## Background
Police bomb squads need a six-wheeled, remotely driven bomb disposal robot that approaches a suspect object, lifts it or fires at it, and keeps people away. Most squads have a plain workshop with a lathe, drill, saw and welder, and do their own repairs.

## Goals
- Pass a 750 mm doorway. Travel in a van bay 1,600 mm long and 1,350 mm high. Weigh at most 180 kg.
- Drive at 3 km/h or more, turn on the spot, and climb a 150 mm kerb and, with the arm in its travelling position, a 25° ramp.
- Clear loose objects 70 mm high.
- Work for 2 hours on a charge.
- Lift 15 kg from the ground 200 mm ahead of the wheels, and hold it out 400 mm ahead. Reach 1,600 mm high. Grasp objects 150 mm wide. Hold the load if power fails.
- Carry and fire two disruptors, including a level shot 500 mm or less above the ground.
- Show the operator the route, the claw and the aim, by radio or tether.

## Constraints
- 25 robots a year, at a works cost of at most 35,000 euros each without disruptors.
- Rain, mud and 150 mm of standing water. Charged in place, indoors.
- The issued disruptors have 30 mm barrels, weigh 0.95 kg, recoil with 12 N s and fire through M8 sockets.
- Four guide wheels for an optional track kit, 200 mm by 30 mm with a 20 mm bore, must be carried.
- An emergency stop on the vehicle must cut all motion but leave the pictures on.
- The maker is a small special-vehicle firm with machining, sheet metal, welding, printing, woodworking and assembly shops. Its suppliers cast, mould, forge, extrude, cut gears, coat and make electronics.

---

## Through the door and over the kerb

The kerb sets the tyre. A 300 mm tyre would meet a 150 mm edge at axle height and could only push against it. I take 350 mm by 100 mm tyres on pressed rims, which meet it 25 mm below the axle. At 381 mm pitch, three of them are 1,112 mm long and keep 31 mm between treads. With the middle wheels on the kerb and the rear ones touching it, the edge stands about 150 × (381 − 173) / 381 = 82 mm above the line of the wheels' contacts. The belly is at 100 mm.

The doorway sets the hull. Outside each hull wall I need two chain planes, a guide wheel and a tyre. That leaves a hull 276 mm wide, which still takes a 229 mm battery crosswise. The tyres span 654 mm and the handrail about 660 mm.

Six hub motors would avoid chains, but mean six gearboxes, brakes and controllers. The cost limit decides for one brushed 500 W gearmotor a side. Its 22.5 N m passes through 13 and 44 teeth to the rear axle, giving 76 N m a side; 20-tooth sprockets carry the drive on to the other axles. I rate it at 75 N m, with 130 N m for short peaks.

I estimate the robot's mass at about 161 kg, or 1,580 N.

- Ramp: 1,580 × sin 25° = 668 N, plus about 70 N of rolling drag. The motors give 2 × 75 / 0.175 = 857 N.
- Turning on the spot: with friction of 0.7, scrubbing takes about 89 N m a side. That exceeds the continuous rating but is well inside the peak.
- Speed: 3,000 / 15 × 13 / 44 = 59 rpm, or 3.9 km/h.

If one wheel takes a side's whole torque, its axle chain pulls 130 / 0.0406 = 3.2 kN. An 08B-1 chain breaks at about 18 kN. Each chain has an idler sprocket on a slotted plate with 50 mm of travel. Bare chains would be easy to mend, but they can draw in a hand. Each side therefore has a bolted guard of 2 mm sheet round its chains, open below to let grit out and keep the clearance. Grit can still get in. So can a hand from below, where the rear motor chains hang 30 mm out of the guard, so the isolator must be off before anyone reaches under the robot. That hazard stays open until the guard is carried down round the rear sprocket and closed below with a grating. The rear guide wheel runs only 3 mm outside the outer chain, so the guard stops short of its rim and leaves the solid wheel to cover the chain there. A full 200 mm wheel, drawn as 196 mm, leaves a gap of 1 mm, so the guard must be cut wider. To mend or tighten a chain, a squad must first take off that side's wheels and guard.

## Fifteen kilos ahead of the wheels

A turret would add an axis and height, and the vehicle already turns on the spot. The arm therefore needs only shoulder, elbow, wrist, claw roll and grip.

A shoulder on the nose would need an arm of about 1.1 m to reach 1,600 mm high. Stretched out, that arm would hold the load some 1.1 m ahead of the front axle. I put the shoulder at the tail, 440 mm behind the middle axle and 485 mm up. Links of 680 mm and 590 mm fold over the hull, and a stretched arm holds the load about 0.70 m ahead of the front axle.

Rotary gearboxes for these torques are dear and, unless they are worms, need brakes. Linear actuators with self-locking screws hold without power and are easily replaced. Each must work at its shortest lever:

- Shoulder: 6 kN × 90 mm = 540 N m, with the arm lowest. The load takes 15 × 9.81 × 1.52 = 224 N m and the arm itself about 270 N m by estimate. That thin margin rests on a guess: the arm must be weighed, and a stronger actuator taken if it exceeds 540 − 224 = 316 N m.
- Elbow: 4 kN × 66 mm = 264 N m, against about 210 N m.
- Wrist: 2 kN × 28 mm = 56 N m, against 15 × 9.81 × 0.258 = 38 N m plus about 8 N m for the claw.

The lower arm is a pair of trusses in 25 mm S355 box section, with the actuators between them. A single central tube would take up the actuators' room and be twisted by the offset forearm. The forearm is one 30 × 30 × 3 mm tube, 108 mm right of centre, which leaves the middle free for the disruptors. A cross tube of the same section joins it to the elbow levers. At 4 kN that tube sees up to about 520 N m of twist, or 520,000 / (2 × 27² × 3) = 119 MPa in shear; an open section would wind up. Welded cheeks never line up exactly, so shoulder and elbow turn in spherical bearings with shims beside them.

In the claw, a worm gearmotor turns a Tr10 × 2 screw that pulls a crosshead with about 2 kN. Links and bell cranks turn this into 250 N a jaw when shut and 400 N when open. Lifting 147 N between two jaws at 250 N needs friction of 0.29, so the tips have rubber pads. Stays keep the jaws parallel over 178 mm of opening.

## The shot

A 12 N s recoil gives a 0.95 kg barrel 12² / (2 × 0.95) = 76 J. Held rigidly, the barrel would pass that on as a blow to the forearm. I let it slide in its clamp. Three shoulder screws each set a stack of disc springs to 2 kN, so the fitter's torque doesn't matter. The barrel then drags at an estimated 0.9 kN wet or 2.1 kN dry, and stops in 84 mm or 36 mm. The barrels have 84 mm and 88 mm before their rubber buffers, so a wet shot uses all the travel of one. The discs must be set harder, or that buffer shown to stop the rest.

The clamp tilts through 70° on a steel carrier and is set by hand before a run. A motor there would add weight and another drive to hold against recoil. With the arm low and the claw folded up, the level shot lies at 415 mm.

## Power, water and wires

Two 12 V, 55 Ah lead batteries weigh 32 kg. Lithium would be lighter, but the mass limit allows lead and the cost limit favours it. At a two-hour rate I expect about 40 Ah, or 20 A on average.

Lead batteries gas on charge, and EN 62485-2 asks for 7.4 cm² at inlet and outlet. A cowled inlet of 9 cm² in the nose exceeds that. The windows of the mushroom outlet on the tower measure 8.5 cm² outside but narrow to 7.3 cm² inside, so they must be cut wider. EN 62485-2 is for stationary batteries; the vents must be worked out again by EN 62485-3, which covers vehicles. The inlet's lower edge, at 184 mm, limits wading.

The stop button opens a contactor that feeds the wheels and arm. Logic, cameras and radio are fed ahead of it. One sleeved trunk loops from the deck to a junction box on the lower arm, where a second board drives the seven small motors of arm and top camera. Cables run on from there, and a slip ring feeds the endlessly rolling claw. Firing needs a key switch, an arming relay and a relay for each barrel; at rest, each barrel's leads are shorted.

## Twenty-five a year

This volume doesn't repay moulds or casting patterns, and a cast wrist housing would still need its bearing seats bored. The hull is mostly laser-cut and folded 5 mm 5052, TIG-welded. Arm tubes are sawn and MIG-welded, and their pivot seats are bored afterwards. Hubs, pins and axles are turned. Wrist housing, claw body and jaws are milled from 6061. A squad's workshop can straighten, weld or copy most of these.

The hull is welded and coated first. Axles, motors, chains and their guards follow, then wheels, batteries, the rear plate with its electronics, and the arm. The wrist and claw are built on the bench. Cables on the rear plate have 55 mm of slack, so it draws back for service. The front battery slides to the nose hatch once the clamp is slackened and its stop is out. The rear one needs the shoulder actuator's pin drawn, which I accept for a short hull. With that pin out the arm would fall, so it must first be locked to the hull. With the lower arm at 55° above level, a hole in its left pivot block meets one in the shoulder cheek, 34.4 mm from the pivot. A 14 mm pin of hardened 42CrMo4 goes through both from inside, with a spring clip on its end; it comes with the robot's tools, but isn't in the model yet. I size it for 540 N m, twice the arm's estimated 270 N m. That is 540 / 0.0344 = 15,700 N, which acts 7 mm from the block and bends the pin with 15,700 × 7 / 269 = 409 MPa, under half its yield strength. The isolator must be off, as the actuator could overload the pin.

## Against the brief

The vent sum by EN 62485-3 holds up the robot's release.

- Doorway: met, about 660 of 750 mm.
- Van bay: met, about 1,400 of 1,600 mm long and 1,215 of 1,350 mm high in the travelling position.
- Mass: met by estimate, about 161 of 180 kg; to be weighed.
- Speed: met, 3.9 km/h against 3.
- Ramp and turning: the drive sums allow them; tipping on the ramp must be worked out, then both tested.
- Kerb: the belly clears it by 18 mm; the grip and torque to climb it aren't shown and must be worked out.
- Ground clearance: met, 80 mm against 70 under the rear motor chains.
- Two hours: to be tested.
- Reach with 15 kg: met in geometry, about 250 mm ahead on the ground against 200, and 525 mm stretched out against 400. The full-stretch lift is to be tested.
- Height: met, 485 + 1,528 × sin 60° = 1,808 mm against 1,600.
- Grasp: met, 178 mm against 150.
- Holding without power: met by self-locking drives.
- Disruptors: the 30 mm bores and M8 leads fit them. Level shot met at 415 mm against 500; recoil travel to be tested, and the arm's strength under the drag worked out. A level shot under a car is out of reach.
- Views: met by rear, zoom, aiming and claw cameras; radio and tether are both fitted.
- Stop: met by the circuit.
- Water: met in geometry, 184 mm against 150; sealing to be tested.
- Charging indoors: missed. The vents must be sized from the charger's current at the end of charge, and the model doesn't have vents worked out that way.
- Guide wheels: carried, 11 mm from the tyres. An oversize tyre eats into that gap, and a stone can enter it. The wheel hubs must be lengthened to widen it.
- Cost: not costed; parts and labour must be priced against 35,000 euros before release. Two brushed drive motors, lead batteries, bought actuators and the absence of tooling serve it.

The main weakness is tipping. A shoulder actuator of 250 mm stroke would swing the lower arm back to 109° above level. With 15 kg in the claw, I estimate that the robot would then go over backwards on an 8° slope. I therefore take a stroke of 125 mm, which stops the lower arm at 60°, with elbow and load ahead of the rear axle. The slope it then stands must be worked out from the centre of gravity, and then tested. With the lower arm above 45°, the controller must also allow only creep speed and a third of the wheels' torque, and it must always keep arm, cameras, chain guards and hull apart. That software is still to be written.

design.py (build123d, millimetres) builds the pieces and their assembly, and ends with product, the parts list, where each made piece names the folder of its shop programs. Its other words: bodies: what moves as one, the first standing still; joins: how the copies of a body hold; joints: a tree, each at 0 in the pose drawn; stops: copies that meet at the end of a range; loops: pins that close a linkage; couples: gears, screws, belts and cables; rolls: how it runs on the floor; order: each copy with the way it comes from, and how far; show: about six seconds of the product at work; along: threaded on before the wire is fixed; yearly: how many are made in a year; spec: the ratings, loads, sizes and flows of such a product; drives: what moves each axis; tools: tool points with their payload; harnesses: wires and cables with their ends, holds and runs, cut to length. Part 1 of 5:

FILE: design.py
"""Six-wheeled bomb disposal robot. x is the robot's right, y forward, z up; the origin lies under the middle axle."""
from contextlib import contextmanager
from itertools import accumulate
from math import acos, atan2, copysign, cos, degrees, dist, pi, radians, sin, sqrt, tan

from build123d import *


def polar(r, angle, centre=(0, 0)):
    return centre[0] + r * cos(radians(angle)), centre[1] + r * sin(radians(angle))


def swung(point, angle, centre=(0, 0)):
    """A point of a frame that stands at centre and is turned by angle."""
    return polar(point[1], angle + 90, polar(point[0], angle, centre))


# Hull; outlines are (y, z)
WALL, WALL_BEND = 5, 8
HULL_IN = 133
HULL_OUT = HULL_IN + WALL
STERN, NOSE, FLOOR, SILL, DECK, TOWER = -481, 455, 100, 145, 362, 440
DECK_LINE = [(STERN, TOWER), (-330, TOWER), (-255, DECK), (185, DECK), (NOSE - WALL, 280)]
BELLY_LINE = [(NOSE, 280), (NOSE, 155), (400, FLOOR), (-405, FLOOR), (-450, SILL), (STERN, SILL)]
FRAME_T, PLATE_T, COVER_T, GASKET_T, GASKET_GAP = 8, 4, 3, 3, 2  # closed-cell EPDM foam
PLATE_IN = STERN - FRAME_T - GASKET_GAP
PLATE_OUT = PLATE_IN - PLATE_T
REAR_OPENING = (-124, 124, 184, 412)
HATCH_HALF, HATCH_RIM, HATCH_SCREW = 118, 18, 8
MAIN_HATCH_Y, MAIN_HATCH = -81, 294
NOSE_HATCH_DOWN, NOSE_HATCH = 138, 226
PLATE_FOOT_SCREWS = [(-118, 170), (118, 170)]
PLATE_TOP_SCREWS = [(-102, 427), (102, 427)]
PLATE_SMALL_SCREWS = [(x, z) for x in (-131, 131) for z in (256, 340)] + [(0, 170), (0, 422)]
PLATE_SPACERS = {8: (8.4, 16), 4: (4.3, 8)}  # bore and outside by screw size
CARRIER_SCREWS = [(-40, 385), (88, 385)]
STAGE_SCREWS = [(x, z) for x in (-43, 102) for z in (200, 238, 262)]
BOND_SCREW = (102, 281)
ISOLATOR, ISOLATOR_PITCH, ISOLATOR_DEPTH, BEZEL_T = (-101, 348), 48, 34, 2
NAME_PLATE, SWITCH_LABEL = (-96, 253), (-70, 348)
STOP_BUTTON, STOP_GLAND, SIDE_GLAND = (-215, -310), (-310, 345), (-380, 420)
TRUNK_GLAND, REAR_HEAD, LABEL_T = (96, -410), (-25, -400), 1
TETHER_POST, TETHER_POST_D, TETHER_POST_H, EYE_RISE = (-98, -469), 20, 59, 18
DECK_FITTINGS = {"Tether socket": (-60, 16), "Charge socket": (-20, 16), "Arm fuse": (112, 22)}  # x and thread; the fuse draws out beside the actuator
# Charging gives off hydrogen, for which EN 62485-2 asks 0.26 m3/h: 7.4 cm2 of inlet, low in the nose, and as much of outlet, in the tower's roof
AIR_INLET, AIR_OUTLET, VENT_THREAD, VENT_BORE, VENT_HOOD = (0, 215), (-94, -368), 50, 42, 62  # M50 x 1.5
SUPPLY_FUSES, FUSE_BLOCK, FUSE_STUD_PITCH, FUSE_POLE, FUSE_EAR_T = (-94, 253), (28, 24, 52), 40, 7, 4  # its studs lie under the name plate
DECK_BEAM, DECK_BEAM_T, DECK_LUG, LUG_WELD = (76, 176), 15, (-18, 52), 5
SOCKET_H, FUSE_DEPTH, KEY_SWITCH_DEPTH = 18, 36, 24
WINDER, WINDER_PITCH, WINDER_LIFT, WINDER_T = (110, -85), 60, 20, 15
CABLE_BARS, CABLE_BAR_T, TIE_PITCH = [(-345, 338), (-300, 215)], 4, 12

# Batteries and switchgear
BATTERY = (229, 138, 208)
BATTERY_Y, TERMINAL_X, TERMINAL_Y, TERMINAL_H, STUD_X = 107, 85, 48, 6, 12
LINER_SIDE, LINER_END = (6, 4), (10, 7.5)  # foam, free and squeezed; it takes up a case that is 2 mm over or under size
BATTERY_NEAR, BATTERY_FAR = BATTERY_Y - BATTERY[1] / 2, BATTERY_Y + BATTERY[1] / 2
POCKET_HALF, POCKET_NEAR = BATTERY[0] / 2 + LINER_SIDE[1], BATTERY_NEAR - LINER_END[1]
BATTERY_STOP, BATTERY_STOP_PITCH = (200, 20), 140
BATTERY_STOP_Y = BATTERY_FAR + BATTERY_STOP[1] / 2
BATTERY_TOP = FLOOR + WALL + BATTERY[2]
TROUGH, TROUGH_HALF, POST_X, SWITCHGEAR_X, SWITCHGEAR_PITCH = 262, 36, 22, 72, 60
TRAY_T, CLAMP_T, CARRIER_T, CLAMP_WING, CUSHION_T, CUSHION_GAP, GUARD_T = 12, 3, 2, 48, 6, 4, 3
POST_L, POST_STUD = 137, 28  # the clamp floats on the studs, and follows a case that is 3 mm high or low
# Running gear; along an axle, sizes count from the robot's middle plane
TYRE_R, TYRE_LUGS, TRACK_HALF, AXLE_PITCH = 175, 15, 277, 381
AXLES = {"rear": -AXLE_PITCH, "middle": 0, "front": AXLE_PITCH}
AXLE_D, KEY_W, KEY_H, KEY_L, KEY_AT, KEY_SEAT = 25, 8, 7, 100, 194.5, 4  # DIN 6885 A 8 x 7
AXLE_COLLAR, AXLE_TAP, WASHER_T = 32, 24, 4
AXLE_BEARING = (25, 52, 15, 33.6)  # 6205: bore, outside, width, inner ring
BEARING_IN, BEARING_OUT = 56, 116
SPIGOT_D, HOUSING_PCD, HOUSING_FLANGE = 65, 90, 12
CHAIN_PITCH, ROLLER_D, TOOTH_W = 12.7, 8.5, 7  # ISO 606 08B-1
SPROCKET_A, SPROCKET_L = 148.5, 23  # each chain's joining link points into the gap between the two chain planes
SPROCKET_B = SPROCKET_A + SPROCKET_L
MOTOR_TEETH, DRIVE_TEETH, AXLE_TEETH = 13, 44, 20
WEB_HOLE, WEB_PCD = 32, 112
MOTOR_AT, MOTOR_SHAFT_D, MOTOR_PILOT = (-228, 285), 20, 40
MOTOR_SCREWS = [(-36, 0), (0, 36), (36, 0), (0, -36)]
HUB_FROM, HUB_SHOULDER, HUB_TO, HUB_FLANGE_T, WHEEL_PCD = SPROCKET_B + SPROCKET_L, 266, 290, 8, 100
IDLERS = {"rear": (-AXLE_PITCH / 2, 243), "front": (AXLE_PITCH / 2, 243)}
IDLER_R, IDLER_FROM, IDLER_BORE, IDLER_TAP, IDLER_STUD, IDLER_HEAD = 98, 186, 20, 30, 22, (30, 24)
IDLER_W = 30  # narrow, to run between the outer chain and the tyres with room for their sidewalls to flex
IDLER_JOURNAL = IDLER_W - 5.6
TENSIONER_TEETH, TENSIONER_T, TENSIONER_SLOTS = 13, 8, 26
TENSIONER_NEAR, TENSIONER_TRAVEL, TENSIONER_SET = 38, 50, 13  # sprocket to slot, slot length, and travel taken by a new chain
# Each tensioner: its chain's plane, its sprocket's centre, and the way in which it backs off
TENSIONERS = {"motor": (SPROCKET_A, (-241.5, 196), -35), "rear": (SPROCKET_B, (-95, 229), 90), "front": (SPROCKET_A, (95, 229), 90)}
# Each chain's sprockets, anticlockwise: teeth and centre. Teeth count negative on the tensioner, which lies outside the loop
CHAINS = {"Motor chain": [(DRIVE_TEETH, (AXLES["rear"], TYRE_R)), (-TENSIONER_TEETH, TENSIONERS["motor"][1]), (MOTOR_TEETH, MOTOR_AT)],
          "Axle chain": [(AXLE_TEETH, (AXLES["front"], TYRE_R)), (-TENSIONER_TEETH, TENSIONERS["front"][1]), (AXLE_TEETH, (AXLES["middle"], TYRE_R))]}
CLINCH_HOLE = {4: 5.4, 6: 8.75, 8: 10.5}
# Chain guard: a band that follows this line (y, z), and a plate outside it; the band's edge stands clear of the screws on the hull's side, and its front leans back from the claw
GUARD_LINE = [(-485, 110), (-485, 331), (-290, 331), (-250, 352), (215, 352), (406, 285), (436, 185), (436, 110)]
GUARD_BAND, GUARD_PLATE, GUARD_SHEET, GUARD_BOLTS = 144, 187, 2, [(-420, 312), (0, 290), (400, 250)]

# Rail: the corners of its right half
RAIL_D, RAIL_WALL, RAIL_BEND, RAIL_FOOT_T = 18, 2.5, 54, 4
RAIL_REAR, RAIL_FRONT = PLATE_OUT - RAIL_FOOT_T - RAIL_D / 2, NOSE + RAIL_FOOT_T + RAIL_D / 2
RAIL_RISE, NOSE_SCREW_Z, RAIL_SCREWS = 35, 256, [(-60, -466), (60, -466)]
RAIL_HIGH, RAIL_LOW = PLATE_TOP_SCREWS[0][1] + RAIL_RISE, NOSE_SCREW_Z + RAIL_RISE
RAIL_LINE = [(0, RAIL_REAR, RAIL_HIGH), (205, RAIL_REAR, RAIL_HIGH), (322, -425, 440), (312, -190, 387), (312, 455, 385),
             (125, RAIL_FRONT, RAIL_LOW), (0, RAIL_FRONT, RAIL_LOW)]

# Shelves, mast and aerials
SHELF_TOP, SHELF_T, SHELF_FROM, SHELF_TO = 400, 4, -482, -360
RADIO_AT, RADIO, RADIO_PITCH = (183, -413), (28, 110, 162), 70
MAST_AT, MAST_RAKE, MAST_FOOT, MAST_SPRING, MAST_ROD = (-184, -402), 6, 195, 100, 300
MAST_FOOT_D, MAST_ROD_D = 22, 16
WHIP_AT, WHIP = (-228, SIDE_GLAND[0]), 720

# Arm; places on a link are (along, above) from its pivot
SHOULDER, LOWER_ANGLE, LOWER_ARM = (-440, 485), 39, 680
FORE_ANGLE, FOREARM, FORE_X, FORE_V, FORE_TUBE, FORE_TAIL = -36, 590, 108, 62, 30, -112
CHEEK_T, CHEEK_HALF, CHEEK_BOLTS = 10, 38, [(-462, 374), (-418, 374), (-440, 418)]
# Shoulder and elbow turn in spherical bearings, as their cheeks stand on weldments; shims take up 2 mm of width either way
PIVOT_D, PIVOT_SEAT, PIVOT_BALL, BALL_W, RACE_W = 20, 34.98, 29, 16, 12  # ISO 12240-1 GE 20 in an M7 seat
CIRCLIP_D, CIRCLIP_T, CIRCLIP_GROOVE = 37, 1.5, 1.6  # DIN 472 35
PIVOT_THREAD, PIVOT_STUD, PIVOT_SPIGOT, PIVOT_COLLAR, PIVOT_HEAD = 16, 29, 8, 25, (34, 27)
CHEEK_HOLE, BUSH_CLOSURE = 10.2, 0.05  # a bush's bore closes so much as it is pressed in
ARM_LOCK, ARM_LOCK_ANGLE, ARM_LOCK_D = (20, -28), 55, 14.2  # a 14 mm pin from the tool kit locks the lower arm to its left cheek at this angle above level
TRUSS, TRUSS_IN = 25, 135
TRUSS_X = TRUSS_IN + TRUSS / 2
PIVOT_SHIMS = TRUSS_X - BALL_W / 2 - HULL_IN
BLOCK_FACE, CHORD_V, KNEE, STRUT_U, TOP_CROSS_U = 32, -32, (226, 81), 256, 628
BLOCK_FOOT = CHORD_V - TRUSS / 2 - 2.5  # a land for the chord's weld, which clears the hull's side with the arm right down
POST_ANGLE = degrees(atan2(KNEE[1], KNEE[0]))
POST_FOOT, CHORD_END = (BLOCK_FACE, BLOCK_FACE * KNEE[1] / KNEE[0]), (LOWER_ARM - BLOCK_FACE, 8)
CHORD_ANGLE = degrees(atan2(CHORD_END[1] - KNEE[1], CHORD_END[0] - KNEE[0]))
KNEE_CROSS_AT, KNEE_CROSS_W = 195, 50
PIN_D, LUG_T, LUG_GAP, EYE_W, PIN_FLOAT = 12, 6, 30, 29.4, 0.8
LUG_OUT = LUG_GAP / 2 + LUG_T
KNEE_PIN, DECK_PIN, LIFT_X = (160, 20), (106, 403), 52  # shoulder actuator
LEVER_PIN, FOLD_X, FORE_CROSS_U = (84, -93), -14, 80  # elbow actuator
WRIST_BASE, WRIST_PIN, KNUCKLE = (310, 112), (54, 19), (-64, 14)  # wrist actuator
MICROPHONE_SCREWS, CAP_SCREWS = [(68, 30), (88, 30)], [(-21, 0), (21, 0)]
# Ranges count from the pose as drawn; both cameras tilt 60 degrees each way from the horizon. Within them arm, cameras, chain guards and hull can
# meet, which the controller must prevent; with the lower arm over 45 degrees above level it allows only creep speed and a third of the wheels'
# torque. The shoulder actuator's stroke ends with the lower arm 60 degrees above level
RANGES = {"shoulder": (-30, 21), "elbow": (-35, 75), "wrist": (-30, 90), "top pan": (-170, 170), "top tilt": (-14, 106),
          "rear pan": (-90, 90), "rear tilt": (-70, 50)}

# Junction box on the lower arm
BOX_HALF, BOX_U, BOX_V, BOX_T, BOX_LIP = 134, (216, 318), (72, 138), 2, 20
BOX_END_T, BOX_SEAT_T, LID_GAP = 4, 6, 2
BOX_MID = sum(BOX_U) / 2
BOX_GLAND_V, BOX_BUNDLE_X, BOX_GLANDS_X, BOX_FLOOR_GLAND = 104, -97, (-50, 48, -120), (116, 298)
BOX_SCREWS = [(-116, 258), (116, 258)]
BOX_DRAIN, POTTING_L = (116, 229), 10
GLANDS = {12: (15, 22, 5.5, 9.5), 16: (19, 25, 8.4, 12.5)}  # by thread: flats, height, bore of the tightened seal, and of the potting cup
LID_SCREWS, BOX_SOCKET, BOX_KEY, BOX_END_SCREW = [(-122, 128), (122, 128)], (280, 110), (246, 106), (227, 101)
ARM_BOARD, ARM_BOARD_HOLES, FIRING_STRIP = (200, 80), (188, 68), 26
CONTROL_BOARD, CONTROL_BOARD_HOLES, CONTROL_AT = (170, 100), (158, 88), (28, 346)
BOARD_T, STANDOFF, POWER_PLUG = 2, 10, (-28, -38)

# Wrist and claw; z counts from the wrist pivot
ROLL_Y, WRIST_HALF, ROLL_TOP, HOUSING_TOP, HOUSING_FOOT = 58, 32, -16, -52, -90
ROLL_BEARING, ROLL_SEAT, ROLL_UPPER = (20, 42, 12, 27), 41.98, -72  # 6004 in N7 seats
ROLL_SCREW, ROLL_BORE, ROLL_STUB_D, ROLL_FLAT, ROLL_FLAT_L, SLIP_SCREW = 25, 37, 17, 7, 14.5, 14
WRIST_BOLTS = [(-3, -79), (12, -63)]
EYE_T, EYE_SCREWS, WRIST_EYE = 10, [(-23, -70), (23, -70)], (23, -6)
CLAW_CAMERA, CLAW_CAMERA_AT, CLAW_CAMERA_TILT, CLAW_CAMERA_PITCH = 28, (-22, 206, -70), -40, 14  # it looks back between the jaws
ROTOR_D, ROTOR_END, SPINDLE_TOP, SPINDLE_BORE, SPINDLE_FLANGE = 5, -46, -38, 8, 92

# The jaws open fore and aft; places in a finger's plane are (out from the roll axis, z)
CLAW_TOP, CLAW_ROOF, CLAW_HALF, CLAW_LENGTH, CLAW_PILOT, CLAW_SCREWS = -99, -148, 32, 122, 48, (52, 56)
GRIP_FLOOR, GRIP_CASE, GRIP_BAY, GRIP_SCREWS = -131, (40, 58, 26), -38, [(x, y) for x in (-15, 15) for y in (-15, 24)]
LEAD_D, LEAD_PITCH, LEAD_END, NUT_D, THRUST_BEARING, THRUST_SEAT = 10, 2, 8, 20, (10, 24, 9), -145  # Tr10 x 2 on a 51100
GUIDE_D, GUIDE_X, GUIDE_L, CROSSHEAD_T = 8, 22, 45, 16
LEAD_COLLAR, LEAD_THREAD_L, LEAD_TOP, LEAD_FLAT, LEAD_FLAT_L = (18, 3.3), 50, GRIP_FLOOR + 14, 2.97, 15.4
THRUST_WASHER, NUT_FLANGE, NUT_SCREWS = (15, 24, 1.5), (36, 26, 3), [(x, y) for x in (-7, 7) for y in (-13, 13)]
FINGER_PIVOT, FINGER_T, FINGER_L, FINGER_LEVER, FINGER_SHUT, FINGER_SWING = (35, -147), 8, 90, 26, -11, 64
FINGER_IN, RUNG_D, RUNG_AT, STAY = CLAW_HALF + 0.3, 12, 34, (18, 10)  # the stay lies so far from the finger, and keeps the jaw parallel
FINGER_OUT = FINGER_IN + FINGER_T
FINGER_EYE, FINGER_END = polar(FINGER_LEVER, 180 - FINGER_SWING / 2), polar(FINGER_L, FINGER_SHUT - 90)
JAW_PIN = swung(FINGER_END, 0, FINGER_PIVOT)
LINK, LINK_T, LINK_PIN_D, LINK_PIN_L, FINGER_PIN_D = 24, 4, 8, 5, 6
LINK_Y, LINK_TOP = swung(FINGER_EYE, 0, FINGER_PIVOT)
GRIP_STROKE = LINK_TOP - LINK - CROSSHEAD_T / 2 - (CLAW_ROOF - GUIDE_L)
PAD_T, TIP_T, TIP_HALF, TIP_L, JAW_W, JAW_Z, JAW_SCREWS = 3, 4, 42, 64, 36, (-9, 22), [(x, 17) for x in (-22, 0, 22)]
JAW_FACE = 0.1 + PAD_T + TIP_T

# Tool mount beside the forearm, in the robot's frame
HANGER_Y, HANGER_W, HANGER_FOOT, HANGER_HOLE, TOOL_CARRIER_T = 401, 50, 564, 18, 10
HANGER_IN, HANGER_OUT = FORE_X - FORE_TUBE / 2, FORE_X + FORE_TUBE / 2
CLAMP_HALF = HANGER_IN - TOOL_CARRIER_T
TOOL_Y, TOOL_Z, TOOL_X, TOOL_D, CLAMP_H, CLAMP_GAP, SADDLE_W = 436, 590, 52, 30, 40, 2, 36
CLAMP_SCREWS_X, SADDLE_PIVOT, SADDLE_SCREW = (-74, 0, 74), (-24, -8), (-24, 11)
TOOL_PIVOT, TOOL_TILT, LOCK_R, LOCK_ANGLE, LOCK_D = swung(SADDLE_PIVOT, 0, (TOOL_Y, TOOL_Z)), 70, 62, 111, 10
TOOL_LOCK = polar(LOCK_R, LOCK_ANGLE, TOOL_PIVOT)
BRAKE_SCREW_L, DISC_STACK = 50, 24.5  # the shoulder sets each stack, which is 28 free and 23.4 solid
CAP_W = BRAKE_SCREW_L - DISC_STACK - CLAMP_GAP / 2
MUZZLE, NOZZLE_L, NOZZLE_D, BREECH, BUFFER_D = -140, 8, 37, 60, 44
BARRELS = {"right": (TOOL_X, 0, 24, 24), "left": (-TOOL_X, 20, 8, 0)}  # x, how far it is set up in the clamp, its buffer's thickness and skirt
AIM_BOX, AIM_LENS, AIM_SCREWS, RING_BOLT = (-30, 340, 412, 657, 736), (0, 380, 566), [(380, 674), (398, 710)], (12, 602)
LAMP_AT = (50, 380)  # on the aiming camera, behind the swing of the wrist actuator's case

# Camera heads; z counts from the pan gearmotor's face
HEAD_CASE, HEAD_DEPTH, HEAD_HUB, HEAD_SCREWS, HUB_SCREWS, HEAD_BORE = 56, 40, 10, 44, 15, 10
HEAD_T, HEAD_BEND, TILT_Z, TILT_FACE, CRADLE_TOP = 4, 4, 50, -22, 45
CRADLE_SCREWS = [(x, y) for x in (-14, 8) for y in (-18, 18)]
TOP_HEAD, TOP_TILT, REAR_TILT = (60, -80), -10, 10
HOOD_X, HOOD_Y, HOOD_TOP, HOOD_T = (-143, 23), (-81, 208), 133, 2
HOOD_SCREWS = [(y, 58) for y in (-58, 30, 118)]
RIB_X, RIB_Y, RIB_LEG = (-137, -42), -34, 16
ZOOM_X, ZOOM_LEAD = -70, (-88, -60)
ZOOM_SCREWS = [(ZOOM_X, -20), (ZOOM_X, 80)]


# ---------------------------------------------------------------- features

def at_x(x):
    """Sketch plane (y, z), facing right."""
    return Plane.YZ.offset(x)


def at_y(y):
    """Sketch plane (x, z), facing the rear."""
    return Plane.XZ.offset(-y)


def at_z(z):
    return Plane.XY.offset(z)


def circle_of(pcd, centre=(0, 0), count=4, start=45):
    return [polar(pcd / 2, start + 360 * k / count, centre) for k in range(count)]


def grid(w, h, centre=(0, 0)):
    return [(centre[0] + a * w / 2, centre[1] + b * h / 2) for a in (-1, 1) for b in (-1, 1)]


def rect(x0, x1, y0, y1, r=0):
    return [(x0, y0, r), (x1, y0, r), (x1, y1, r), (x0, y1, r)]


def centred(w, h, r=0, centre=(0, 0)):
    return rect(centre[0] - w / 2, centre[0] + w / 2, centre[1] - h / 2, centre[1] + h / 2, r)


def rounded_path(corners, radii, closed):
    """Lines through the corners, with an arc at each corner that has a radius."""
    spans = []
    for k, (p, r) in enumerate(zip(corners, radii)):
        if not r:
            spans.append((p, None, p))
            continue
        a, b = (corners[k - 1] - p).normalized(), (corners[(k + 1) % len(corners)] - p).normalized()
        half = acos(a.dot(b)) / 2
        spans.append((p + a * (r / tan(half)), p + (a + b).normalized() * (r / sin(half) - r), p + b * (r / tan(half))))
    edges = []
    for k, (start, middle, end) in enumerate(spans):
        if middle is not None:
            edges.append(Edge.make_three_point_arc(start, middle, end))
        onward = spans[(k + 1) % len(spans)][0]
        if (closed or k + 1 < len(spans)) and (onward - end).length > 1e-6:
            edges.append(Edge.make_line(end, onward))
    return Wire(edges)


def outline(points):
    """A sketch from corners (a, b) or (a, b, radius)."""
    return Face(rounded_path([Vector(*p[:2]) for p in points], [p[2] if len(p) > 2 else 0 for p in points], True))


def pad(plane, points, depth, mode=Mode.ADD):
    return extrude(plane * outline(points), depth, dir=plane.z_dir, mode=mode)


def pocket(plane, points, depth):
    pad(plane, points, -depth, Mode.SUBTRACT)


def bosses(plane, d, height, spots=((0, 0),), mode=Mode.ADD):
    extrude([plane * (Pos(*s) * Face(Wire.make_circle(d / 2))) for s in spots], height, dir=plane.z_dir, mode=mode)


def holes(plane, d, depth, spots=((0, 0),)):
    bosses(plane, d, -depth, spots, Mode.SUBTRACT)


def turned(profile, mode=Mode.ADD):
    """Revolves corners (radius, z) about Z."""
    return revolve(Plane.XZ * outline(profile), Axis.Z, mode=mode)


def hexagon(flats):
    return circle_of(flats / cos(pi / 6), count=6, start=0)


def folded(plane, line, t, r, width):
    """Sheet that lies to the right of the line, with inside radius r at each fold."""
    ways = [degrees(atan2(b[1] - a[1], b[0] - a[0])) for a, b in zip(line, line[1:])]
    near, far = [], []
    for p, before, after in zip(line, ways[:1] + ways, ways + ways[-1:]):
        turn = (after - before + 180) % 360 - 180
        near.append((*p, turn and (r if turn > 0 else r + t)))
        far.append((*polar(t / cos(radians(turn / 2)), before + turn / 2 - 90, p), turn and (r + t if turn > 0 else r)))
    pad(plane, near + far[::-1], width)


def slope(a, b, along):
    """The plane of the deck between two of its corners, with its origin so far from the first."""
    angle = degrees(atan2(b[1] - a[1], b[0] - a[0]))
    return Plane(Location((0, *polar(along, angle, a)), (angle, 0, 0)))


def chord_v(u):
    return KNEE[1] + (u - KNEE[0]) * tan(radians(CHORD_ANGLE))


MAIN_HATCH_PLANE = Plane((0, MAIN_HATCH_Y, DECK))
NOSE_HATCH_PLANE = slope(*DECK_LINE[3:], NOSE_HATCH_DOWN)
SOCKET_PLANE = slope(*DECK_LINE[1:3], dist(*DECK_LINE[1:3]) / 2)
ELBOW = polar(LOWER_ARM, LOWER_ANGLE, SHOULDER)
WRIST = swung((FOREARM, FORE_V), FORE_ANGLE, ELBOW)
TENSIONER_BOLTS = {name: [swung((TENSIONER_NEAR + TENSIONER_SET, side * TENSIONER_SLOTS / 2), way, centre) for side in (-1, 1)] for name, (_, centre, way) in TENSIONERS.items()}
KNEE_MITRE = (POST_ANGLE - CHORD_ANGLE) / 2
HANGER_TOP = ELBOW[1] + (HANGER_Y - ELBOW[0]) * tan(radians(FORE_ANGLE)) + (FORE_V - FORE_TUBE / 2) / cos(radians(FORE_ANGLE))

# Sawn box sections: width, height, wall, length, mitre at each end
TUBES = {
    "truss_post": (TRUSS, TRUSS, 2, dist(POST_FOOT, KNEE), POST_ANGLE, KNEE_MITRE),
    "top_chord": (TRUSS, TRUSS, 2, dist(KNEE, CHORD_END), -KNEE_MITRE, CHORD_ANGLE),
    "bottom_chord": (TRUSS, TRUSS, 2, LOWER_ARM - 2 * BLOCK_FACE, 0, 0),
    "truss_strut": (TRUSS, TRUSS, 2, chord_v(STRUT_U) - TRUSS / 2 / cos(radians(CHORD_ANGLE)) - CHORD_V - TRUSS / 2, 0, -CHORD_ANGLE),
    "knee_cross_tube": (KNEE_CROSS_W, TRUSS, 3, 2 * TRUSS_IN, 0, 0),
    "top_cross_tube": (TRUSS, TRUSS, 2, 2 * TRUSS_IN, 0, 0),
    "forearm_tube": (FORE_TUBE, FORE_TUBE, 3, FOREARM + KNUCKLE[0] - FORE_TAIL, 0, 0),
    "forearm_cross_tube": (FORE_TUBE, FORE_TUBE, 3, HULL_IN - CHEEK_T + FORE_X - FORE_TUBE / 2, 0, 0),
    "tool_hanger": (FORE_TUBE, HANGER_W, 3, HANGER_TOP - HANGER_FOOT, 0, -FORE_ANGLE),
}

# Linear actuators: x, case pin, rod pin, length of the outer tube from the case pin, rod diameter
ACTUATORS = {
    "shoulder": (LIFT_X, swung(KNEE_PIN, LOWER_ANGLE, SHOULDER), DECK_PIN, 384, 26),
    "elbow": (FOLD_X, swung(LEVER_PIN, FORE_ANGLE, ELBOW), swung(KNEE_PIN, LOWER_ANGLE, SHOULDER), 350, 26),
    "wrist": (FORE_X, swung(WRIST_BASE, FORE_ANGLE, ELBOW), swung(WRIST_PIN, 0, WRIST), 200, 14),
}


# ---------------------------------------------------------------- hull

def hull_side(glands):
    outer = WALL_BEND + WALL
    edge = [(*p, r) for p, r in zip(DECK_LINE + BELLY_LINE, (0, outer, WALL_BEND, outer, 0, 0, outer, outer, outer, WALL_BEND, 0))]
    face = at_x(WALL)
    with BuildPart() as p:
        pad(at_x(0), edge, WALL)
        holes(face, SPIGOT_D, WALL, [(y, TYRE_R) for y in AXLES.values()])
        holes(face, 9, WALL, [s for y in AXLES.values() for s in circle_of(HOUSING_PCD, (y, TYRE_R))])
        holes(face, CLINCH_HOLE[8], WALL, sum(TENSIONER_BOLTS.values(), GUARD_BOLTS))
        holes(face, 20, WALL, IDLERS.values())
        holes(face, MOTOR_PILOT, WALL, [MOTOR_AT])
        holes(face, 9, WALL, [swung(s, 0, MOTOR_AT) for s in MOTOR_SCREWS])
        holes(face, CHEEK_HOLE, WALL, CHEEK_BOLTS)  # a close fit, as the bolts work in shear
        holes(face, 12, WALL, glands)  # M12 x 1.5
    return p.part


def make_right_hull_side():
    return hull_side([SIDE_GLAND])


def make_left_hull_side():
    return hull_side([SIDE_GLAND, STOP_GLAND])


def make_belly():
    with BuildPart() as p:
        folded(at_x(-HULL_IN), BELLY_LINE, WALL, WALL_BEND, 2 * HULL_IN)
        holes(at_y(NOSE - WALL), CLINCH_HOLE[8], WALL, [(x, NOSE_SCREW_Z) for x, _ in PLATE_TOP_SCREWS])
        holes(at_z(FLOOR + WALL), 6.6, WALL, circle_of(BATTERY_STOP_PITCH, (0, BATTERY_STOP_Y), 2, 0))
        holes(at_y(NOSE - WALL), VENT_THREAD + 0.5, WALL, [AIR_INLET])
    return p.part


def hatch_screws(length):
    x, y = HATCH_HALF + HATCH_SCREW, length / 2 + HATCH_SCREW
    return [(a * x, b * (y - 14)) for a in (-1, 1) for b in (-1, 0, 1)] + [(0, y), (0, -y)]


def make_deck():
    with BuildPart() as p:
        folded(at_x(-HULL_IN), DECK_LINE, WALL, WALL_BEND, 2 * HULL_IN)
        for plane, length in ((MAIN_HATCH_PLANE, MAIN_HATCH), (NOSE_HATCH_PLANE, NOSE_HATCH)):
            pocket(plane, centred(2 * HATCH_HALF, length, 6), WALL)
            holes(plane, 4, WALL, hatch_screws(length))
        for side in (-1, 1):  # notches for the shoulder cheeks
            pocket(at_z(TOWER), rect(side * (HULL_IN - CHEEK_T - 0.5), side * HULL_IN, STERN, SHOULDER[0] + CHEEK_HALF + 1), WALL)
        holes(at_z(TOWER), 34, WALL, [REAR_HEAD])
        holes(at_z(TOWER), 4.5, WALL, grid(HEAD_SCREWS, HEAD_SCREWS, REAR_HEAD))
        holes(at_z(TOWER), 16, WALL, [TRUNK_GLAND])  # M16 x 1.5
        holes(at_z(TOWER), 9, WALL, [TETHER_POST])
        holes(at_z(TOWER), VENT_THREAD + 0.5, WALL, [AIR_OUTLET])
        holes(at_z(TOWER), CLINCH_HOLE[8], WALL, RAIL_SCREWS)
        for x, d in DECK_FITTINGS.values():  # pitch 1.5
            holes(SOCKET_PLANE, d, WALL, [(x, 0)])
        for side in (-1, 1):  # the lugs stand on the beam, and these slots are welded shut round them
            middle = (LIFT_X + side * (LUG_GAP + LUG_T) / 2, DECK_PIN[0] + sum(DECK_LUG) / 2)
            pocket(at_z(DECK), centred(LUG_T + 2 * LUG_WELD, DECK_LUG[1] - DECK_LUG[0] + 2 * LUG_WELD, LUG_WELD, middle), WALL)
    return p.part


def rear_ring(t, large, small):
    with BuildPart() as p:
        pad(at_y(0), rect(-HULL_OUT, HULL_OUT, SILL, TOWER, 2), t)
        pocket(at_y(-t), rect(*REAR_OPENING, 10), t)
        holes(at_y(-t), large, t, PLATE_FOOT_SCREWS + PLATE_TOP_SCREWS)
        holes(at_y(-t), small, t, PLATE_SMALL_SCREWS)
    return p.part


def make_rear_frame():
    return rear_ring(FRAME_T, 8, 4)


def make_rear_gasket():
    """Spacers lie in its holes, so that the screws clamp metal on metal."""
    return rear_ring(GASKET_T, PLATE_SPACERS[8][1], PLATE_SPACERS[4][1])


def isolator_screws():
    return circle_of(ISOLATOR_PITCH, ISOLATOR, 2, 90)


def fuse_studs():
    return circle_of(FUSE_STUD_PITCH, SUPPLY_FUSES, 2, 0)


def make_rear_plate():
    face = at_y(-PLATE_T)
    with BuildPart() as p:
        pad(at_y(0), rect(-HULL_OUT, HULL_OUT, SILL, TOWER - 1, 4), PLATE_T)
        holes(face, 9, PLATE_T, PLATE_FOOT_SCREWS + PLATE_TOP_SCREWS)
        holes(face, 6.6, PLATE_T, STAGE_SCREWS + [BOND_SCREW])
        holes(face, 4.5, PLATE_T, PLATE_SMALL_SCREWS + CARRIER_SCREWS + isolator_screws())
        holes(face, 23, PLATE_T, [ISOLATOR])
        holes(face, 4, PLATE_T, fuse_studs())
    return p.part


def label(w, h):
    with BuildPart() as p:
        pad(at_z(0), centred(w, h, 2), LABEL_T)
    return p.part


def make_name_plate():
    return label(56, 28)


def make_switch_label():
    return label(22, 9)


def hatch_sheet(length, t, opening):
    with BuildPart() as p:
        pad(at_z(0), centred(2 * (HATCH_HALF + HATCH_RIM), length + 2 * HATCH_RIM, 8), t)
        holes(at_z(t), 4.5, t, hatch_screws(length))
        if opening:
            pocket(at_z(t), centred(2 * HATCH_HALF, length, 6), t)
    return p.part


def make_main_cover():
    with BuildPart() as p:
        add(hatch_sheet(MAIN_HATCH, COVER_T, False))
        holes(at_z(COVER_T), CLINCH_HOLE[6], COVER_T, circle_of(WINDER_PITCH, (WINDER[0], WINDER[1] - MAIN_HATCH_Y), 2, 90))
    return p.part


def make_nose_cover():
    return hatch_sheet(NOSE_HATCH, COVER_T, False)


def make_main_gasket():
    return hatch_sheet(MAIN_HATCH, GASKET_T, True)


def make_nose_gasket():
    return hatch_sheet(NOSE_HATCH, GASKET_T, True)


def make_line_winder():
    """The tool line is wound between its horns."""
    with BuildPart() as p:
        pad(at_z(0), [(-23, -130, 5), (4, -66, 8), (36, -130, 5), (36, 130, 5), (4, 66, 8), (-23, 130, 5)], WINDER_T)
        holes(at_z(WINDER_T), 6.6, WINDER_T, circle_of(WINDER_PITCH, count=2, start=90))
    return p.part


def make_winder_post():
    return sleeve(6.6, 16, WINDER_LIFT)


def make_deck_beam():
    """Carries the shoulder actuator's thrust to both sides"""
    with BuildPart() as p:
        pad(at_z(0), rect(-HULL_IN, HULL_IN, *DECK_BEAM), DECK_BEAM_T)
    return p.part


def make_deck_lug():
    foot, (rear, front) = DECK - WALL - DECK_PIN[1], DECK_LUG
    with BuildPart() as p:
        pad(at_x(0), [(rear, foot), (front, foot), (12, 18, 16), (rear, 18, 16)], LUG_T)
        holes(at_x(LUG_T), PIN_D, LUG_T)
    return p.part


def make_cable_bar():
    with BuildPart() as p:
        pad(at_z(0), centred(2 * HULL_IN, 26), CABLE_BAR_T)
        for k in range(-8, 8):  # slots for cable ties
            pocket(at_z(CABLE_BAR_T), centred(6, 10, 2, ((k + 0.5) * TIE_PITCH, 0)), CABLE_BAR_T)
    return p.part


def make_battery_tray():
    """Open to the front, where the battery stop closes it."""
    with BuildPart() as p:
        pad(at_z(0), rect(-127, 127, -BATTERY_FAR - 10, BATTERY_FAR, 3), TRAY_T)
        for side, end in ((-1, BATTERY_FAR), (1, BATTERY_FAR + 10)):
            pocket(at_z(TRAY_T), rect(-POCKET_HALF, POCKET_HALF, side * POCKET_NEAR, side * end, 4), TRAY_T)
            pocket(at_z(TRAY_T), centred(76, 40, 6, (side * 75, 0)), TRAY_T)
        holes(at_z(TRAY_T), 8, TRAY_T, [(-POST_X, 0), (POST_X, 0)])
    return p.part


def make_tray_liner():
    """Centres a battery, and presses it against the pocket's far end"""
    half, end = POCKET_HALF - LINER_SIDE[0], BATTERY_FAR - 10
    with BuildPart() as p:
        pad(at_z(0), rect(-POCKET_HALF, POCKET_HALF, POCKET_NEAR, end, 4), TRAY_T)
        pocket(at_z(TRAY_T), rect(-half, half, POCKET_NEAR + LINER_END[0], end + 10, 2), TRAY_T)
    return p.part


def make_battery_stop():
    """Screwed from below; without it the front battery slides level to the nose hatch"""
    with BuildPart() as p:
        pad(at_z(0), centred(*BATTERY_STOP, 4), TRAY_T)
        holes(at_z(TRAY_T), 6, TRAY_T, circle_of(BATTERY_STOP_PITCH, count=2, start=0))
    return p.part


def make_beam_guard():
    """Insulates the deck beam from the terminals that pass under it"""
    with BuildPart() as p:
        pad(at_z(0), rect(8 - HATCH_HALF, HATCH_HALF - 8, DECK_BEAM[0] - 4, DECK_BEAM[1] + 4, 4), GUARD_T)
    return p.part


def make_battery_post():
    top = POST_L + POST_STUD
    with BuildPart() as p:
        turned([(0, 0.6 - TRAY_T), (3.2, 0.6 - TRAY_T), (4, 1.4 - TRAY_T), (4, -2), (3.1, -2), (3.1, 0), (8, 0), (8, POST_L - 0.5), (7.5, POST_L),
                (4, POST_L), (4, top - 0.8), (3.2, top), (0, top)])
    return p.part


def make_battery_pad():
    with BuildPart() as p:
        pad(at_z(0), centred(2 * CLAMP_WING - 4, 18, 2), CUSHION_T)
    return p.part


def make_battery_clamp():
    half = [(TROUGH_HALF + 26, BATTERY_TOP + CUSHION_GAP), (TROUGH_HALF - 2, BATTERY_TOP + CUSHION_GAP), (TROUGH_HALF - 2, TROUGH)]
    with BuildPart() as p:
        folded(at_x(-112), half + [(-y, z) for y, z in half[::-1]], CLAMP_T, 4, 224)
        for side in (-1, 1):  # cut back from the battery terminals
            pocket(at_z(BATTERY_TOP + 10), rect(side * CLAMP_WING, side * 120, -70, 70), 36)
        holes(at_z(TROUGH + CLAMP_T), 9, CLAMP_T, [(-POST_X, 0), (POST_X, 0)])
        holes(at_z(TROUGH + CLAMP_T), CLINCH_HOLE[4], CLAMP_T, [s for x in (-SWITCHGEAR_X, SWITCHGEAR_X) for s in circle_of(SWITCHGEAR_PITCH, (x, 0), 2, 0)])
    return p.part


def make_board_carrier():
    with BuildPart() as p:
        pad(at_y(CARRIER_T), centred(CONTROL_BOARD[0] + 6, CONTROL_BOARD[1] + 6, 4, CONTROL_AT), CARRIER_T)
        holes(at_y(0), 4.2, CARRIER_T, grid(*CONTROL_BOARD_HOLES, CONTROL_AT))
        holes(at_y(0), CLINCH_HOLE[4], CARRIER_T, CARRIER_SCREWS)
    return p.part


def board(size, pattern, strip=0):
    with BuildPart() as p:
        pad(at_z(0), centred(size[0] + strip, size[1], 0, (-strip / 2, 0)), BOARD_T)
        holes(at_z(BOARD_T), 3.2, BOARD_T, grid(*pattern))
    return p.part


def make_control_board():
    with BuildPart() as p:
        add(board(CONTROL_BOARD, CONTROL_BOARD_HOLES))
        holes(at_z(BOARD_T), 3, BOARD_T, circle_of(16.1, (POWER_PLUG[0], -POWER_PLUG[1] - 3.3), 2, 0))  # Mega-Fit pegs
    return p.part


def make_arm_board():
    return board(ARM_BOARD, ARM_BOARD_HOLES, FIRING_STRIP)


def rail(side):
    corners = [Vector(side * x, y, z) for x, y, z in RAIL_LINE]
    with BuildPart() as p:
        with BuildSketch(Plane(corners[0], z_dir=(side, 0, 0))):
            Circle(RAIL_D / 2)
            Circle(RAIL_D / 2 - RAIL_WALL, mode=Mode.SUBTRACT)
        sweep(path=rounded_path(corners, [0] + [RAIL_BEND] * (len(corners) - 2) + [0], False))
    return p.part


def make_right_rail():
    return rail(1)


def make_left_rail():
    return rail(-1)


def make_rail_foot():
    with BuildPart() as p:
        pad(at_y(0), rect(-130, 130, -13, RAIL_RISE + 6, 4), RAIL_FOOT_T)
        pocket(at_y(-RAIL_FOOT_T), rect(-86, 86, -30, RAIL_RISE - 16, 6), RAIL_FOOT_T)
        holes(at_y(-RAIL_FOOT_T), 9, RAIL_FOOT_T, [(x, 0) for x, _ in PLATE_TOP_SCREWS])
    return p.part


def make_rear_rail_foot():
    """Bolted on the tower, so that the rear plate comes off under it."""
    with BuildPart() as p:
        folded(at_x(-80), [(RAIL_SCREWS[0][1] + 13, TOWER), (PLATE_OUT - RAIL_FOOT_T, TOWER), (PLATE_OUT - RAIL_FOOT_T, RAIL_HIGH + 4)], RAIL_FOOT_T, RAIL_FOOT_T, 160)
        holes(at_z(TOWER + RAIL_FOOT_T), 9, RAIL_FOOT_T, RAIL_SCREWS)
    return p.part


def shelf(side, reach, front):
    line = [(side * HULL_OUT, CHEEK_BOLTS[0][1] - 17), (side * HULL_OUT, SHELF_TOP), (side * reach, SHELF_TOP)]
    folded(at_y(front), line[::side], SHELF_T, 5, front - SHELF_FROM)
    holes(at_x(side * HULL_OUT + SHELF_T), 11, 2 * SHELF_T, CHEEK_BOLTS[:2])


def make_radio_shelf():
    with BuildPart() as p:
        shelf(1, RADIO_AT[0] + 17, SHELF_TO)
        holes(at_z(SHELF_TOP), 4.5, SHELF_T, circle_of(RADIO_PITCH, RADIO_AT, 2, 90))
    return p.part


def make_mast_shelf():
    with BuildPart() as p:
        shelf(-1, 18 - WHIP_AT[0], STOP_BUTTON[1] + 25)
        holes(at_z(SHELF_TOP), 22.5, SHELF_T, [STOP_BUTTON])  # IEC 60947-5-1 panel hole
        holes(at_z(SHELF_TOP), 9, SHELF_T, [WHIP_AT])
    return p.part


def make_mast_foot():
    with BuildPart() as p:
        bosses(at_z(-5), MAST_FOOT_D, MAST_FOOT + 5)
        split(bisect_by=Plane.XY.rotated((-MAST_RAKE, 0, 0)))
        holes(at_z(MAST_FOOT), 10, 24)
    return p.part


def make_mast_rod():
    with BuildPart() as p:
        bosses(at_z(0), MAST_ROD_D, MAST_ROD)
        holes(at_z(MAST_ROD), 8, 20)
        holes(at_z(20), 8, 20)
    return p.part


def make_tether_post():
    """Carries the eye in which the tether's snap hook hangs."""
    with BuildPart() as p:
        bosses(at_z(0), TETHER_POST_D, TETHER_POST_H)
        holes(at_z(20), 8, 20)
        holes(at_z(TETHER_POST_H), 8, 20)
    return p.part


# ---------------------------------------------------------------- running gear

def make_bearing_housing():
    r, seat, width = SPIGOT_D / 2 - 0.15, AXLE_BEARING[1] / 2, AXLE_BEARING[2]
    back, end = HULL_IN - HOUSING_FLANGE, HULL_OUT + 2
    with BuildPart() as p:
        turned([(seat + 0.5, BEARING_IN), (30.5, BEARING_IN), (31, BEARING_IN + 0.5), (31, back), (54, back), (54, HULL_IN), (r, HULL_IN),
                (r, end - 1), (r - 1, end), (seat + 0.5, end), (seat, end - 1), (seat, BEARING_OUT), (23, BEARING_OUT),
                (23, BEARING_IN + width), (seat, BEARING_IN + width), (seat, BEARING_IN + 1)])
        holes(at_z(HULL_IN), 8, HOUSING_FLANGE, circle_of(HOUSING_PCD))
    return p.part


def make_axle():
    r, start, collar, end = AXLE_D / 2, BEARING_IN + 0.5, BEARING_OUT + AXLE_BEARING[2], HUB_TO - 0.5
    slip = r - 0.015
    with BuildPart() as p:
        turned([(0, start), (r - 1, start), (r, start + 1), (r, collar), (AXLE_COLLAR / 2 - 0.6, collar), (AXLE_COLLAR / 2, collar + 1.2),
                (AXLE_COLLAR / 2, SPROCKET_A), (slip, SPROCKET_A), (slip, end - 1), (slip - 1, end), (0, end)])
        holes(at_z(end), 10, AXLE_TAP)
        holes(at_z(start + AXLE_TAP), 10, AXLE_TAP)
        pocket(at_x(AXLE_COLLAR / 2), centred(KEY_W, KEY_L, KEY_W / 2, (0, KEY_AT)), AXLE_COLLAR / 2 - r + KEY_SEAT)  # its round end lies in the collar
    return p.part


def sleeve(bore, outside, length, edge=0.5):
    a, b = bore / 2, outside / 2
    with BuildPart() as p:
        turned([(a + edge, 0), (b - edge, 0), (b, edge), (b, length - edge), (b - edge, length), (a + edge, length), (a, length - edge), (a, edge)])
    return p.part


def make_bearing_spacer():
    return sleeve(25.5, 32, BEARING_OUT - BEARING_IN - AXLE_BEARING[2])


def make_axle_spacer():
    with BuildPart() as p:
        add(sleeve(AXLE_D, 42, SPROCKET_L))
        cut_keyway(AXLE_D, SPROCKET_L)
    return p.part


def make_end_washer():
    with BuildPart() as p:
        bosses(at_z(0), 33, WASHER_T)
        holes(at_z(WASHER_T), 10.5, WASHER_T)
    return p.part


def pitch_radius(teeth):
    return CHAIN_PITCH / 2 / sin(pi / teeth)


def tip_radius(teeth):
    return round(pitch_radius(teeth) + 3.5)


def tooth_sketch(teeth):
    """Roller seats joined by flanks that the next roller swings clear of; one seat lies on +Y."""
    radius, seat, step = pitch_radius(teeth), ROLLER_D / 2 + 0.15, 360 / teeth
    flank, tip = CHAIN_PITCH - seat, tip_radius(teeth)
    tip_angle = step - degrees(acos((tip ** 2 + radius ** 2 - flank ** 2) / (2 * tip * radius)))
    root, crest, neighbour = polar(seat, 90 + step / 2, (radius, 0)), polar(tip, tip_angle), polar(radius, step)
    middle = polar(flank, degrees(atan2(root[1] + crest[1] - 2 * neighbour[1], root[0] + crest[0] - 2 * neighbour[0])), neighbour)
    other = [(x, -y) for x, y in (crest, middle, root)]
    arcs = [other, (other[2], (radius - seat, 0), root), (root, middle, crest), (crest, polar(tip, step / 2), polar(tip, step - tip_angle))]
    return Face(Wire([Edge.make_three_point_arc(*(swung(q, 90 + k * step) for q in arc)) for k in range(teeth) for arc in arcs]))


def keyway(bore):
    """DIN 6885: width, and depth from the axis."""
    return {25: (8, 15.8), 20: (6, 12.8)}[bore]

def cut_keyway(bore, top):
    width, depth = keyway(bore)
    pocket(at_z(top), rect(0, depth, -width / 2, width / 2), top)


def sprocket_blank(teeth, bore, hub_d):
    a, b, tip = bore / 2, hub_d / 2, tip_radius(teeth)
    with BuildPart() as p:
        turned([(a + 0.5, 0), (tip - 4, 0), (tip, 1), (tip, TOOTH_W - 1), (tip - 4, TOOTH_W), (b, TOOTH_W), (b, SPROCKET_L - 0.5),
                (b - 0.5, SPROCKET_L), (a + 0.5, SPROCKET_L), (a, SPROCKET_L - 0.5), (a, 0.5)])
    return p.part


SPROCKETS = {"motor_sprocket": (MOTOR_TEETH, MOTOR_SHAFT_D, 37), "drive_sprocket": (DRIVE_TEETH, AXLE_D, 56), "axle_sprocket": (AXLE_TEETH, AXLE_D, 46)}


def sprocket(teeth, bore, hub_d):
    with BuildPart() as p:
        add(sprocket_blank(teeth, bore, hub_d))
        extrude(tooth_sketch(teeth), SPROCKET_L, dir=(0, 0, 1), mode=Mode.INTERSECT)
        cut_keyway(bore, SPROCKET_L)
    return p.part


def make_motor_sprocket():
    return sprocket(*SPROCKETS["motor_sprocket"])


def make_drive_sprocket():
    with BuildPart() as p:
        add(sprocket(*SPROCKETS["drive_sprocket"]))
        holes(at_z(TOOTH_W), WEB_HOLE, TOOTH_W, circle_of(WEB_PCD, count=8))
    return p.part


def make_axle_sprocket():
    return sprocket(*SPROCKETS["axle_sprocket"])


def make_wheel_hub():
    r = AXLE_D / 2
    with BuildPart() as p:
        turned([(r + 0.5, HUB_FROM), (20, HUB_FROM), (21, HUB_FROM + 1), (21, HUB_SHOULDER), (19.9, HUB_SHOULDER), (19.9, HUB_TO - 1),
                (18.9, HUB_TO), (r + 0.5, HUB_TO), (r, HUB_TO - 0.5), (r, HUB_FROM + 0.5)])
        cut_keyway(AXLE_D, HUB_TO)
    return p.part


def make_hub_flange():
    arms = [(*swung(q, a), r) for a in range(45, 360, 90) for q, r in (((60, -11), 10), ((60, 11), 10), ((21, 21), 14))]
    with BuildPart() as p:
        pad(at_z(0), arms, HUB_FLANGE_T)
        holes(at_z(HUB_FLANGE_T), 40, HUB_FLANGE_T)
        holes(at_z(HUB_FLANGE_T), 8, HUB_FLANGE_T, circle_of(WHEEL_PCD))
    return p.part


def make_idler_boss():
    with BuildPart() as p:
        turned([(0, HULL_IN + 0.5), (9.4, HULL_IN + 0.5), (9.85, HULL_IN + 1), (9.85, HULL_OUT), (16, HULL_OUT), (16, IDLER_FROM - 0.5), (15.5, IDLER_FROM), (0, IDLER_FROM)])
        holes(at_z(IDLER_FROM), 12, 30)
    return p.part


def shoulder_pin(d, journal, head, thread, pitch, stud, play=0.05, collar=None):
    """Head (diameter and flats), collar (diameter and length), journal and threaded stud; z = 0 is the shoulder."""
    r, t, h = (d - play) / 2, thread / 2, head[0] / 2
    neck, rise = [(t, -2 * pitch), (t - 0.7 * pitch, -2 * pitch), (t - 0.7 * pitch, 0)], [(r, journal)]
    if collar:
        rise += [(collar[0] / 2, journal), (collar[0] / 2, journal + collar[1])]
    seat = rise[-1][1]
    with BuildPart() as p:
        turned([(0, -stud), (t - 1.3, -stud), (t, 1.3 - stud), *neck, (r - 0.3, 0), (r, 0.3), *rise, (h, seat), (h, seat + 4), (h - 1, seat + 5), (0, seat + 5)])
        for side in (-1, 1):  # spanner flats
            pocket(at_z(seat + 5), rect(side * head[1] / 2, side * (h + 1), -h, h), 4)
    return p.part


def make_idler_pin():
    return shoulder_pin(IDLER_BORE, IDLER_JOURNAL, IDLER_HEAD, 12, 1.75, IDLER_STUD)


def make_chain_tensioner():
    """Slides under two bolts and carries an idler sprocket, which takes up 2 % of the chain"""
    far, half = TENSIONER_NEAR + TENSIONER_TRAVEL, TENSIONER_SLOTS / 2 + 13
    with BuildPart() as p:
        pad(at_z(0), [(-14, -14, 10), (14, -14, 10), (half, 26, 20), (half, far + 13, 6), (-half, far + 13, 6), (-half, 26, 20)], TENSIONER_T)
        holes(at_z(TENSIONER_T), 8, TENSIONER_T)
        for side in (-1, 1):
            pocket(at_z(TENSIONER_T), centred(9, TENSIONER_TRAVEL + 9, 4.5, (side * TENSIONER_SLOTS / 2, (TENSIONER_NEAR + far) / 2)), TENSIONER_T)
    return p.part


def make_tensioner_spacer():
    """Brings a tensioner out to the outer chain"""
    return sleeve(8.5, 24, SPROCKET_L)


def make_guard_band():
    """Closes the chain guard above and at both ends"""
    with BuildPart() as p:
        folded(at_x(0), GUARD_LINE, GUARD_SHEET, GUARD_SHEET, GUARD_PLATE - GUARD_BAND)
    return p.part


def make_guard_plate():
    """Slotted for the axles, and cut round the guide wheels, which cover the chains there"""
    face, foot = at_x(GUARD_SHEET), GUARD_LINE[0][1]
    with BuildPart() as p:
        pad(at_x(0), [(*q, 4) for q in GUARD_LINE], GUARD_SHEET)
        holes(face, 2 * (IDLER_R + 3), GUARD_SHEET, IDLERS.values())
        holes(face, 9, GUARD_SHEET, GUARD_BOLTS)
        for y in AXLES.values():
            pocket(face, rect(y - 26, y + 26, foot - 30, TYRE_R + 26, 26), GUARD_SHEET)
    return p.part


def make_guard_spacer():
    return sleeve(8.5, 16, GUARD_PLATE - HULL_OUT)


# ---------------------------------------------------------------- lower arm

def make_shoulder_cheek():
    foot, neck = CHEEK_BOLTS[0][1] - 17 - SHOULDER[1], TOWER + 4 - SHOULDER[1]
    with BuildPart() as p:
        pad(at_x(0), [(-CHEEK_HALF, foot, 4), (CHEEK_HALF, foot, 4), (CHEEK_HALF, neck, 10), (50, -20, 10), (50, 14, 12), (20, 24, 20), (-20, 24, 20), (-CHEEK_HALF, neck, 10)], CHEEK_T)
        holes(at_x(CHEEK_T), PIVOT_D, CHEEK_T)
        holes(at_x(CHEEK_T), 10, CHEEK_T, [(y - SHOULDER[0], z - SHOULDER[1]) for y, z in CHEEK_BOLTS])
        holes(at_x(CHEEK_T), ARM_LOCK_D, CHEEK_T, [swung(ARM_LOCK, ARM_LOCK_ANGLE)])
    return p.part


def make_pivot_pin():
    """Its nut clamps the bearing's ball and the shims to the cheek."""
    return shoulder_pin(PIVOT_D, PIVOT_SPIGOT + PIVOT_SHIMS + BALL_W, PIVOT_HEAD, PIVOT_THREAD, 2, PIVOT_STUD, 0.04, (PIVOT_COLLAR, PIVOT_SHIMS))


def make_pivot_block():
    with BuildPart() as p:
        pad(at_x(-TRUSS / 2), [(BLOCK_FACE, 28), (-24, 24, 20), (-24, -20, 20), (BLOCK_FACE, BLOCK_FOOT)], TRUSS)
        holes(at_x(TRUSS / 2), PIVOT_SEAT, TRUSS)
        holes(at_x(TRUSS / 2), ARM_LOCK_D, TRUSS, [ARM_LOCK])
        for x in (RACE_W / 2 + CIRCLIP_GROOVE, -RACE_W / 2):
            holes(at_x(x), CIRCLIP_D, CIRCLIP_GROOVE)
    return p.part


def box_tube(name, closed=True):
    """A box section along Y with mitred ends."""
    w, h, wall, length, start, end = TUBES[name]
    a, b = h * tan(radians(start)), h * tan(radians(end))
    with BuildPart() as p:
        pad(at_y(length + h), centred(w, h, wall + 1), length + 2 * h)
        pocket(at_y(-h), centred(w - 2 * wall, h - 2 * wall, 1), length + 2 * h)
        pad(at_x(-w), [(-a, -h), (length - b, -h), (length + b, h), (a, h)], 2 * w, Mode.INTERSECT)
        if closed:
            holes(at_z(wall - h / 2), 3, wall, [(0, length / 2)])  # weld vent
    return p.part


def make_truss_post():
    return box_tube("truss_post")


def make_top_chord():
    return box_tube("top_chord")


def make_bottom_chord():
    return box_tube("bottom_chord")


def make_truss_strut():
    return box_tube("truss_strut")


def make_knee_cross_tube():
    return box_tube("knee_cross_tube")


def make_top_cross_tube():
    return box_tube("top_cross_tube")


def make_knee_lug():
    along, above = swung(KNEE_PIN, -POST_ANGLE)
    start, seat = KNEE_CROSS_AT - KNEE_CROSS_W / 2 - along, -TRUSS / 2 - above
    with BuildPart() as p:
        pad(at_x(0), [(start + KNEE_CROSS_W - 5, seat), (start, seat), (start, seat + TRUSS - 5), (-15, 8, 14), (-15, -15, 14), (10, -15, 14)], LUG_T)
        holes(at_x(LUG_T), PIN_D, LUG_T)
    return p.part


def clevis_pin(d, span, groove_d, clip):
    """z = 0 lies under the head; the groove takes a DIN 6799 clip."""
    r, start = d / 2 - 0.025, -span - PIN_FLOAT
    stop, end, head = start - clip - 0.05, start - clip - d / 4 - 0.5, d / 2 + 2
    with BuildPart() as p:
        turned([(0, end), (r - 0.5, end), (r, end + 0.5), (r, stop), (groove_d / 2, stop), (groove_d / 2, start), (r, start), (r, 0),
                (head, 0), (head, d / 4 - 0.5), (head - 0.5, d / 4), (0, d / 4)])
    return p.part


def make_clevis_pin():
    return clevis_pin(PIN_D, 2 * LUG_OUT, 9, 1.1)


def make_box_seat():
    with BuildPart() as p:
        pad(at_z(BOX_V[0] - BOX_SEAT_T), rect(-TRUSS_IN, TRUSS_IN, 238, 282), BOX_SEAT_T)
        holes(at_z(BOX_V[0]), 6, BOX_SEAT_T, BOX_SCREWS)
    return p.part
